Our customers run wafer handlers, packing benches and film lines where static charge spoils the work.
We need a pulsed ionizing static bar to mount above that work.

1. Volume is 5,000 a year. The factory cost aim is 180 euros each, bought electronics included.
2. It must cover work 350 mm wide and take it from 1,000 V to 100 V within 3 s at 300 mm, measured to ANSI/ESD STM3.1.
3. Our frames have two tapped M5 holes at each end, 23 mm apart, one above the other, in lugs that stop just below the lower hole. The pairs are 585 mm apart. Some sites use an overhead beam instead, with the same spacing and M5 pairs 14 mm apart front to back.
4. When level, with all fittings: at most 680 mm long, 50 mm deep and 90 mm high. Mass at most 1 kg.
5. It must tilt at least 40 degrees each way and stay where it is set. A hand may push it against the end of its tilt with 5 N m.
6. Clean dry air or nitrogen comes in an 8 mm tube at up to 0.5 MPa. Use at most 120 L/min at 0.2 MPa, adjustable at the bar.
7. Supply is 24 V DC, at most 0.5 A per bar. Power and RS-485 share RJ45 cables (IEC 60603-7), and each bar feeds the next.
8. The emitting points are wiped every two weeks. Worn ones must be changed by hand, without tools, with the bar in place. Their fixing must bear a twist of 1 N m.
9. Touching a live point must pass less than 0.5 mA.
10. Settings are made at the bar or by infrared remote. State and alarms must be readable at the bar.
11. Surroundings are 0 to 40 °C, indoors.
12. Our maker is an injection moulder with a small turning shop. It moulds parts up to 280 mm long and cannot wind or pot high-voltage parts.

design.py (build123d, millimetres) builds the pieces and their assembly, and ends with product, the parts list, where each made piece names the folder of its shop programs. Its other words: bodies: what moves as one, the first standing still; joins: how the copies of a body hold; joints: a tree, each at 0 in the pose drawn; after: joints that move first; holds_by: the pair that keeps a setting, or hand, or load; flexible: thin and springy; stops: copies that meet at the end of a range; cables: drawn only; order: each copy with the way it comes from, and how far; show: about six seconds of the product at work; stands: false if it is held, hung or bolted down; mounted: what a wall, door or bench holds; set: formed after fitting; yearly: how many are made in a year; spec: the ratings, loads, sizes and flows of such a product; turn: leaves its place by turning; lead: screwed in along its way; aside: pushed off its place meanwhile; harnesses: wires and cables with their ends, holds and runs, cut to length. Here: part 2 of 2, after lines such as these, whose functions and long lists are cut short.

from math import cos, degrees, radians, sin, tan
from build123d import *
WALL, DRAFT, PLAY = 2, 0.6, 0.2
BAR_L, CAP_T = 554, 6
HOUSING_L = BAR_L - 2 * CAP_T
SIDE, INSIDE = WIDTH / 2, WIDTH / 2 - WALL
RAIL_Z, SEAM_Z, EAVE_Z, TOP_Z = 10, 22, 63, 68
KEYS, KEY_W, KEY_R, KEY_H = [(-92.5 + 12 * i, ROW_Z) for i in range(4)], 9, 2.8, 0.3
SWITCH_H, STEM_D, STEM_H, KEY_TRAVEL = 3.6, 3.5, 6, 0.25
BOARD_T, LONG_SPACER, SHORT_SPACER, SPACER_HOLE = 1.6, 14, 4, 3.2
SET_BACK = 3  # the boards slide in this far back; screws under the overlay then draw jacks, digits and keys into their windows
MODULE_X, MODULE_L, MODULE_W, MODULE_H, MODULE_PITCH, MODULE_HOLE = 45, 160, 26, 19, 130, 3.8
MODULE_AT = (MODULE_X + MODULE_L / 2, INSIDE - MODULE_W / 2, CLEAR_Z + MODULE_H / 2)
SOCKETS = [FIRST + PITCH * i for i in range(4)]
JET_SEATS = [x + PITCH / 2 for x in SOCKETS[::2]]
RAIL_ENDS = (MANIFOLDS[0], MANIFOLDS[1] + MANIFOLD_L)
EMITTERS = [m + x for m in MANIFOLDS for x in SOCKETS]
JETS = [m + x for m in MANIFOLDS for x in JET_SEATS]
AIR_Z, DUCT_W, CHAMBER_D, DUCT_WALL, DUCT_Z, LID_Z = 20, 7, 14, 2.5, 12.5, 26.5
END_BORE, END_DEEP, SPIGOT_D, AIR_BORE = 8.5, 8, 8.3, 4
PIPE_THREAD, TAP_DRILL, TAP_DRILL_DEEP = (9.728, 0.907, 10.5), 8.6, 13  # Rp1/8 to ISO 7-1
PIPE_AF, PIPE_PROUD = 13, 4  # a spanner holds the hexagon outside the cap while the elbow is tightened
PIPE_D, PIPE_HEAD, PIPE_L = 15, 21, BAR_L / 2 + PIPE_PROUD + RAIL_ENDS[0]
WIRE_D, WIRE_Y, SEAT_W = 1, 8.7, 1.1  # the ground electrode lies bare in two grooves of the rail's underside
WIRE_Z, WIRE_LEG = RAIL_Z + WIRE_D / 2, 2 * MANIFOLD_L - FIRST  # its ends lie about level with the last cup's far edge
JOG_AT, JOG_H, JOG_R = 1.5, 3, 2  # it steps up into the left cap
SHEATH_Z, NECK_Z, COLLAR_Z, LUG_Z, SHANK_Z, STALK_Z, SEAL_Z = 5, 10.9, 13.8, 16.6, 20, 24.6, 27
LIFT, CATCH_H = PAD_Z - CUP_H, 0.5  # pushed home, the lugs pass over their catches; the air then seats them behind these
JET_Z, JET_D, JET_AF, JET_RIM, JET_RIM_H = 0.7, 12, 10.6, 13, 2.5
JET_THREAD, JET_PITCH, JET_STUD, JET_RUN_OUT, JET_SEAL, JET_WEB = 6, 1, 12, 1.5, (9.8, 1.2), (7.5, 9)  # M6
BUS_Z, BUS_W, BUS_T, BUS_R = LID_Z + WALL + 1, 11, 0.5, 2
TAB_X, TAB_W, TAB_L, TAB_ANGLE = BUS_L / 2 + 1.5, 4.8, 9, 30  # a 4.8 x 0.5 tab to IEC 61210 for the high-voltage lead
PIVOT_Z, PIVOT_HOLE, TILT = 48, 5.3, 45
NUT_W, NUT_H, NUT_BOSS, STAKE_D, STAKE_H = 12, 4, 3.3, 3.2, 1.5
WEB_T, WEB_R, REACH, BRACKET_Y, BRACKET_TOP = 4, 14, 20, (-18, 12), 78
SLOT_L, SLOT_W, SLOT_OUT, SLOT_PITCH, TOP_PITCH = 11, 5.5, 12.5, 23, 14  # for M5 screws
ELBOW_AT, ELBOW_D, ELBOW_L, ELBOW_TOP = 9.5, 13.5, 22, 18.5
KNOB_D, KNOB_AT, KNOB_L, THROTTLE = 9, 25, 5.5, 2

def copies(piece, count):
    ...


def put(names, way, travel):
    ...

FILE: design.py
def thread(male, d, pitch, start, end):
    return {"male": male, "d": d, "pitch": pitch, "from": start, "to": end}


WHITE, GREY = "#f1f0ea plastic", "#dcdad7 plastic"
ELBOW, SWITCH = "push-in throttle valve elbow R1/8 for 8 mm tube, with lock nut, 1 MPa", "tactile switch 6x6x6, 2.6 N, 12 V 50 mA"
LEFT, RIGHT, FRONT, BACK, BELOW, ABOVE = [-1, 0, 0], [1, 0, 0], [0, -1, 0], [0, 1, 0], [0, 0, -1], [0, 0, 1]
ENDS = [(1, "Left", LEFT), (2, "Right", RIGHT)]
AIR_PATH = ["Air elbow", "Inlet pipe", "Manifold", "Manifold lid", "Coupler", "End plug", "Duct O-ring", "Air jet", "Jet O-ring"]
CARTRIDGE = ["Emitter holder", "Shank", "Needle", "Holder O-ring", "Shank O-ring"]
CARTRIDGES = [(i + 1, x, f"Manifold-{i // len(SOCKETS) + 1}") for i, x in enumerate(EMITTERS)]
ON_CONTROL = copies("Link jack", 2) + copies("Board header", 2) + copies("Long spacer", 2)
SWITCHES = range(1, len(KEYS) + 1)
INLET_X, TAB_WAY = -BAR_L / 2 - PIPE_PROUD, [cos(radians(TAB_ANGLE)), 0, sin(radians(TAB_ANGLE))]
BAR = {"Housing": 1, "Manifold": 2, "Manifold lid": 2, "Coupler": 1, "Inlet pipe": 1, "End plug": 1, "Duct O-ring": 4, "Contact strip": 1,
       "Ground electrode": 1, "Air jet": 4, "Jet O-ring": 4, "Left cap": 1, "Right cap": 1, "Cap screw": 8, "Pivot nut": 2, "Swivel plate": 2,
       "Washer": 2, "Disc spring": 2, "Pivot screw": 2, "Air elbow": 1, "Control board": 1, "Panel board": 1, "Link jack": 2,
       "Board header": 2, "Long spacer": 2, "Short spacer": 2, "Panel screw": 4, "Switch": 4, "Display filter": 1, "Overlay": 1,
       "HV module": 1, "Module screw": 2}

product = {
    "name": "Pulsed ionizing bar",
    "yearly": 5000,
    "pieces": {
        "Housing": {"folder": "housing", "material": "ABS V0", "finish": "#c6c0ac plastic"},
        "Manifold": {"folder": "manifold", "material": "PC-ABS V0", "finish": WHITE,
                     "threads": [thread(False, JET_THREAD, JET_PITCH, [x, 0, RAIL_Z + JET_RUN_OUT + JET_PITCH], [x, 0, RAIL_Z + JET_STUD]) for x in JET_SEATS]},
        "Manifold lid": {"folder": "manifold_lid", "material": "PC-ABS V0", "finish": WHITE, "set": True},
        "Coupler": {"folder": "coupler", "material": "acetal (POM)", "finish": WHITE},
        "Inlet pipe": {"folder": "inlet_pipe", "material": "brass C360", "finish": "nickel",
                       "threads": [thread(False, *PIPE_THREAD[:2], [0, 0, 0], [0, 0, PIPE_THREAD[2]])]},
        "End plug": {"folder": "end_plug", "material": "acetal (POM)", "finish": WHITE},
        "Contact strip": {"folder": "contact_strip", "material": "phosphor bronze", "finish": "nickel", "flexible": True},
        "Ground electrode": {"folder": "ground_electrode", "material": "stainless steel 304", "finish": "stainless steel"},
        "Emitter holder": {"folder": "emitter_holder", "material": "PBT-GF30 V0", "finish": WHITE},
        "Shank": {"folder": "shank", "material": "stainless steel 304", "finish": "stainless steel"},
        "Needle": {"bought": "tungsten emitter pin 1 x 18, point ground and polished", "material": "tungsten", "finish": "tungsten"},
        "Air jet": {"folder": "air_jet", "material": "PBT-GF30 V0", "finish": "#e6e4d6 plastic",
                    "threads": [thread(True, JET_THREAD, JET_PITCH, [0, 0, RAIL_Z + JET_RUN_OUT], [0, 0, RAIL_Z + JET_STUD])]},
        "Left cap": {"folder": "left_cap", "material": "PC-ABS V0", "finish": WHITE, "set": True},
        "Right cap": {"folder": "right_cap", "material": "PC-ABS V0", "finish": WHITE, "set": True},
        "Swivel plate": {"folder": "swivel_plate", "material": "PC-ABS V0", "finish": GREY},
        "Left bracket": {"folder": "left_bracket", "material": "PC-ABS V0", "finish": GREY},
        "Right bracket": {"folder": "right_bracket", "material": "PC-ABS V0", "finish": GREY},
        "Control board": {"folder": "control_board", "material": "FR4", "finish": "green plastic"},
        "Panel board": {"folder": "panel_board", "material": "FR4", "finish": "black plastic"},
        "Display filter": {"folder": "display_filter", "material": "PC", "finish": "dark grey clear"},
        "Overlay": {"folder": "overlay", "material": "PET", "finish": "#1f40b0 plastic", "flexible": True},
        "Duct O-ring": {"bought": "ORING 6x1.5", "material": "rubber FKM"},
        "Jet O-ring": {"bought": "ORING 6x1.5", "material": "rubber FKM"},
        "Holder O-ring": {"bought": "ORING 9.5x1.5", "material": "rubber FKM"},
        "Shank O-ring": {"bought": "ORING 3x1.5", "material": "rubber FKM"},
        "Cap screw": {"bought": "TAPPING 2.9x13", "finish": "stainless steel"},
        "Module screw": {"bought": "ISO7045 M3x6", "finish": "stainless steel"},  # with a nylon locking patch
        "Pivot screw": {"bought": "ISO4762 M5x20", "finish": "stainless steel"},
        "Pivot nut": {"bought": "square profile nut M5, 12 x 12 x 4", "material": "steel", "finish": "zinc steel",
                      "threads": [thread(False, 5, 0.8, [0, 0, 0], [0, 0, NUT_H])]},
        "Washer": {"bought": "large washer ISO 7093, 5.3 x 15 x 1.2", "material": "stainless steel", "finish": "stainless steel"},
        "Disc spring": {"bought": "disc spring washer 15 x 5.2 x 0.7", "material": "stainless spring steel 301", "finish": "stainless steel"},
        "Panel screw": {"bought": "ISO10642 M2x8", "finish": "stainless steel"},
        **{name: {"bought": f"solder-in threaded spacer M2, {length} long", "material": "brass", "finish": "tin",
                  "threads": [thread(False, 2, 0.4, [0, 0, -1.4], [0, 0, length])]}
           for name, length in (("Long spacer", LONG_SPACER), ("Short spacer", SHORT_SPACER))},
        "Air elbow": {"bought": ELBOW, "finish": "#cfcdc4 plastic", "grams": 20,
                      "threads": [thread(True, *PIPE_THREAD[:2], [0, 0, 0], [0, 0, -6]), thread(False, 4, 0.5, [0, 0, ELBOW_TOP - 4], [0, 0, ELBOW_TOP + 2.5])]},
        "Throttle screw": {"bought": ELBOW, "finish": "nickel", "material": "brass", "grams": 5,
                           "threads": [thread(True, 4, 0.5, [0, 0, ELBOW_TOP - 2], [0, 0, KNOB_AT])]},
        "Link jack": {"bought": "RJ45 jack 8P8C, top entry", "finish": "#55565a plastic"},
        # Brass pins in a nylon spacer
        "Board header": {"bought": "board-to-board connector, pin header 1x6, 2.54 pitch, 3 A", "material": "brass", "finish": "black plastic", "grams": 1},
        "Switch": {"bought": SWITCH, "finish": "black plastic"},
        "Switch stem": {"bought": SWITCH, "finish": "black plastic"},
        "HV module": {"bought": "potted high-voltage module 24 V 3 W, pulsed +/-7 kV, current-limited", "finish": "black plastic", "grams": 140,
                      "threads": [thread(False, 3, 0.5, [x, MODULE_W / 2, 0], [x, MODULE_W / 2 - 6, 0]) for x in (-MODULE_PITCH / 2, MODULE_PITCH / 2)]},
    },
    "bodies": {
        "brackets": ["Left bracket-1", "Right bracket-1"],
        "bar": [name for piece, count in BAR.items() for name in copies(piece, count)],
        "throttle": ["Throttle screw-1"],
        **{f"emitter {i}": [f"{p}-{i}" for p in CARTRIDGE] for i, _, _ in CARTRIDGES},
        **{f"key {i}": [f"Switch stem-{i}"] for i in SWITCHES},
    },
    "joins": [
        *[[f"Manifold lid-{i}", other, how] for i in (1, 2) for other, how in ((f"Manifold-{i}", "weld"), ("Contact strip-1", "stake"))],
        ["Manifold lid-1", "Manifold lid-2", "snap"],
        *[["Ground electrode-1", name, "glue"] for name in copies("Manifold", 2)],  # dabs of an elastic adhesive
        *[[f"Needle-{i}", f"Shank-{i}", "crimp"] for i, _, _ in CARTRIDGES],
        *[[f"Emitter holder-{i}", f"Shank-{i}", "overmould"] for i, _, _ in CARTRIDGES],
        *[[name, "Control board-1", "solder"] for name in ON_CONTROL],
        *[[name, "Panel board-1", "solder"] for name in copies("Switch", 4) + copies("Board header", 2) + copies("Short spacer", 2)],
        *[[f"{side} cap-1", f"Pivot nut-{i}", "stake"] for i, side, _ in ENDS],
        ["Overlay-1", "Housing-1", "glue"], ["Display filter-1", "Overlay-1", "glue"],
    ],
    "joints": [
        {"name": "tilt", "type": "hinge", "on": "brackets", "moves": "bar", "at": [0, 0, PIVOT_Z], "axis": RIGHT, "range": [-TILT, TILT],
         "holds_by": ["Swivel plate-1", "Left bracket-1"]},  # and the right-hand pair, each under its disc spring
        {"name": "throttle", "type": "screw", "on": "bar", "moves": "throttle", "at": [INLET_X - ELBOW_TOP, 0, AIR_Z], "axis": RIGHT,
         "pitch": 0.5, "range": [0, 360 * THROTTLE / 0.5], "holds_by": ["Air elbow-1", "Throttle screw-1"]},  # by its lock nut
        *[{"name": f"unlock {i}", "type": "turn-slide", "on": "bar", "moves": f"emitter {i}", "at": [x, 0, LUG_Z], "axis": BELOW,
           "range": {"slide": [-LIFT, 0], "turn": [0, 90]}, "after": {f"unlock {i}.slide": -LIFT},
           "holds_by": [f"Holder O-ring-{i}", manifold]} for i, x, manifold in CARTRIDGES],
        *[{"name": f"key {i}", "type": "slide", "on": "bar", "moves": f"key {i}", "at": [x, -INSIDE, z], "axis": BACK, "range": [0, KEY_TRAVEL]}
          for i, (x, z) in enumerate(KEYS, 1)],
    ],
    "stops": [
        *[{"joint": "tilt", "at": at, "between": [f"Swivel plate-{i}", f"{side} bracket-1"]} for i, side, _ in ENDS for at in (-TILT, TILT)],
        *[{"joint": f"unlock {i}.turn", "at": at, "between": [f"Emitter holder-{i}", manifold]} for i, _, manifold in CARTRIDGES for at in (0, 90)],
    ],
    "order": [
        {"group": "panel", "steps": [
            {"put": ["Panel board-1"]}, put(copies("Short spacer", 2), FRONT, 20), *[put([f"Switch-{i}", f"Switch stem-{i}"], FRONT, 20) for i in SWITCHES]]},
        {"group": "boards", "steps": [{"put": ["Control board-1"]}, put(ON_CONTROL, FRONT, 20), put("@panel", FRONT, 20)]},
        {"group": "coupler", "steps": [{"put": ["Coupler-1"]}, put("Duct O-ring-2", LEFT, 10), put("Duct O-ring-3", RIGHT, 10)]},
        {"group": "inlet", "steps": [{"put": ["Inlet pipe-1"]}, put("Duct O-ring-1", RIGHT, 10)]},
        {"group": "plug", "steps": [{"put": ["End plug-1"]}, put("Duct O-ring-4", LEFT, 10)]},
        *[{"group": f"duct {i}", "steps": [{"put": [f"Manifold-{i}"]}, put(f"Manifold lid-{i}", ABOVE, 20)]} for i in (1, 2)],
        {"group": "rail", "steps": [
            {"put": ["@duct 1"]}, put("@coupler", RIGHT, 20), put("@duct 2", RIGHT, 20), put("Contact strip-1", ABOVE, 20),
            put("Ground electrode-1", BELOW, 20), put("@inlet", LEFT, 30)]},
        *[{"group": f"{side} cap", "steps": [{"put": [f"{side} cap-1"]}, put(f"Pivot nut-{i}", [-way[0], 0, 0], 50)]} for i, side, way in ENDS],
        *[{"group": f"jet {i}", "steps": [{"put": [f"Air jet-{i}"]}, put(f"Jet O-ring-{i}", ABOVE, 15)]} for i in range(1, len(JETS) + 1)],
        *[{"group": f"cartridge {i}", "steps": [
            {"put": [f"Shank-{i}"]}, put(f"Needle-{i}", BELOW, 10), put(f"Emitter holder-{i}", BELOW, 30),
            put([f"Holder O-ring-{i}", f"Shank O-ring-{i}"], ABOVE, 25)]} for i, _, _ in CARTRIDGES],
        {"put": ["@boards", "HV module-1"]},  # plugged together on the bench; the housing slides over both
        {"put": ["Housing-1"], "path": [[0, -SET_BACK, 0], [HOUSING_L, 0, 0]], "aside": {"HV module-1": [0, -SET_BACK, 0]}},
        put(copies("Module screw", 2), BACK, 15), put(copies("Panel screw", 4), FRONT, 15), put("@rail", RIGHT, BAR_L + PIPE_PROUD),
        put("@plug", RIGHT, 50),
        *[step for i, side, way in ENDS for step in (put(f"@{side} cap", way, 60), put(copies("Cap screw", 4 * i)[-4:], way, 20))],
        put("Display filter-1", FRONT, 10), put("Overlay-1", FRONT, 10),
        put(["Air elbow-1", "Throttle screw-1"], LEFT, 20),
        *[put(f"@jet {i}", BELOW, 20) for i in range(1, len(JETS) + 1)],
        *[{"put": [f"@cartridge {i}"], "turn": {"at": [x + BAR_L, 0, LUG_Z], "axis": BACK, "angle": degrees(LIFT / BAR_L)},
           "path": [[0, 0, -PLAY / 2], [0, 0, -35]], "lead": 2 * PLAY, "at": [x, 0, 0]} for i, x, _ in CARTRIDGES],
        *[put(name, way, 45) for i, side, way in ENDS
          for name in (f"Swivel plate-{i}", f"{side} bracket-1", f"Washer-{i}", f"Disc spring-{i}", f"Pivot screw-{i}")],
    ],
    "harnesses": [
        {"name": "Module drive", "after": "HV module-1",
         "ends": {"board": {"board": "Control board-1", "ref": "J3"},
                  "module": {"on": "HV module-1", "by": "lead", "at": [MODULE_X, -8, MODULE_AT[2]], "out": LEFT, "row": ABOVE, "pitch": 2.5}},
         "runs": [["board", 33, "module"]],
         "wires": [[net, f"board.{pin}", f"module.{pin}", f"AWG26 {colour}", 0.15] for pin, (net, colour) in enumerate(
             (("+24V", "red"), ("DRIVE_P", "orange"), ("DRIVE_N", "blue"), ("MONITOR", "white"), ("FG", "green")), 1)]},
        # Its silicone-booted receptacle is pushed onto the tab while the rail still stands out of the housing; the slack loops in the empty bay
        {"name": "High-voltage lead", "after": "Module screw-1",
         "ends": {"module": {"on": "HV module-1", "by": "lead", "at": [MODULE_X + MODULE_L, 0, MODULE_AT[2] + 6], "out": RIGHT},
                  "strip": {"on": "Contact strip-1", "by": f"spade {TAB_W}", "at": [TAB_X + 3 * TAB_WAY[0], 0, BUS_Z + 3 * TAB_WAY[2]], "out": TAB_WAY,
                            "row": BACK}},
         "runs": [["module", 90, [245, 0, 59], [257, 0, 49], "strip"]],
         "cables": [{"kind": "1x0.5 silicone high-voltage cable 15 kV", "d": 3, "from": "module", "to": "strip", "cores": [["HV", "1", "1", "red", 0.0002]]}]},
        # Joined to electrode and pipe on the bench, and plugged in from the housing's open end
        {"name": "Earth leads", "after": "@inlet",
         "ends": {"board": {"board": "Control board-1", "ref": "J4", "after": "@rail"},
                  "wire": {"on": "Ground electrode-1", "by": "weld", "at": [RAIL_ENDS[0] - JOG_R - 0.6 * WIRE_Y, -0.8 * WIRE_Y, WIRE_Z + JOG_H + WIRE_D / 2],
                           "out": ABOVE},
                  "pipe": {"on": "Inlet pipe-1", "by": "solder", "at": [INLET_X + PIPE_HEAD + 8, 0, AIR_Z + SPIGOT_D / 2], "out": ABOVE}},
         "runs": [["board", 70, "wire"], ["board", 60, "pipe"]],
         "wires": [["ELECTRODE", "board.1", "wire.1", "AWG26 white", 0.001], ["FG", "board.2", "pipe.1", "AWG26 green", 0.001]]},
    ],
    "show": [
        {"move": {"tilt": -30}, "seconds": 1.2}, {"move": {"throttle": 720}, "seconds": 1}, {"move": {"key 4": KEY_TRAVEL}, "seconds": 0.3},
        {"move": {"key 4": 0}, "seconds": 0.3}, {"light": True, "seconds": 1}, {"move": {"tilt": 30}, "seconds": 1.5}, {"move": {"tilt": 0}, "seconds": 0.8},
    ],
    "stands": False,
    "mounted": ["Left bracket-1", "Right bracket-1"],
    "spec": {
        "size": [612, 41, BRACKET_TOP], "grams": 750, "volts": 24, "watts": 4, "bar": 5, "range_c": [0, 40],
        "meets": ["clean dry air", "nitrogen", "ozone"],
        "wetted": ["Throttle screw-1", *[name for piece in AIR_PATH for name in copies(piece, BAR[piece])],
                   *[name for piece in CARTRIDGE for name in copies(piece, len(EMITTERS))]],
        # The inlet is Rp1/8, which has the form and pitch of G1/8
        "mates": [["Inlet pipe-1", "G1/8"], ["Air elbow-1", "push-in 8"], ["Link jack-1", "RJ45"], ["Link jack-2", "RJ45"],
                  ["Left bracket-1", f"holes {SLOT_PITCH}"], ["Right bracket-1", f"holes {SLOT_PITCH}"]],
        "loads": [*[{"in": name, "bar": 5} for name in copies("Manifold", 2)],
                  {"joint": "tilt", "newton_metres": 5}, {"joint": "unlock 1.turn", "newton_metres": 1}],  # a hand's twist on the stops alone
        "flows": [{"of": "air", "bar": 5, "in": [INLET_X - ELBOW_AT, 2 - ELBOW_L, AIR_Z], "out": out,
                   "open": {"throttle": 0}, "shut": {"throttle": 360 * THROTTLE / 0.5}} for out in ([JETS[-1], 0, JET_Z + 2], [EMITTERS[-1], 0.8, 6])],
    },
}
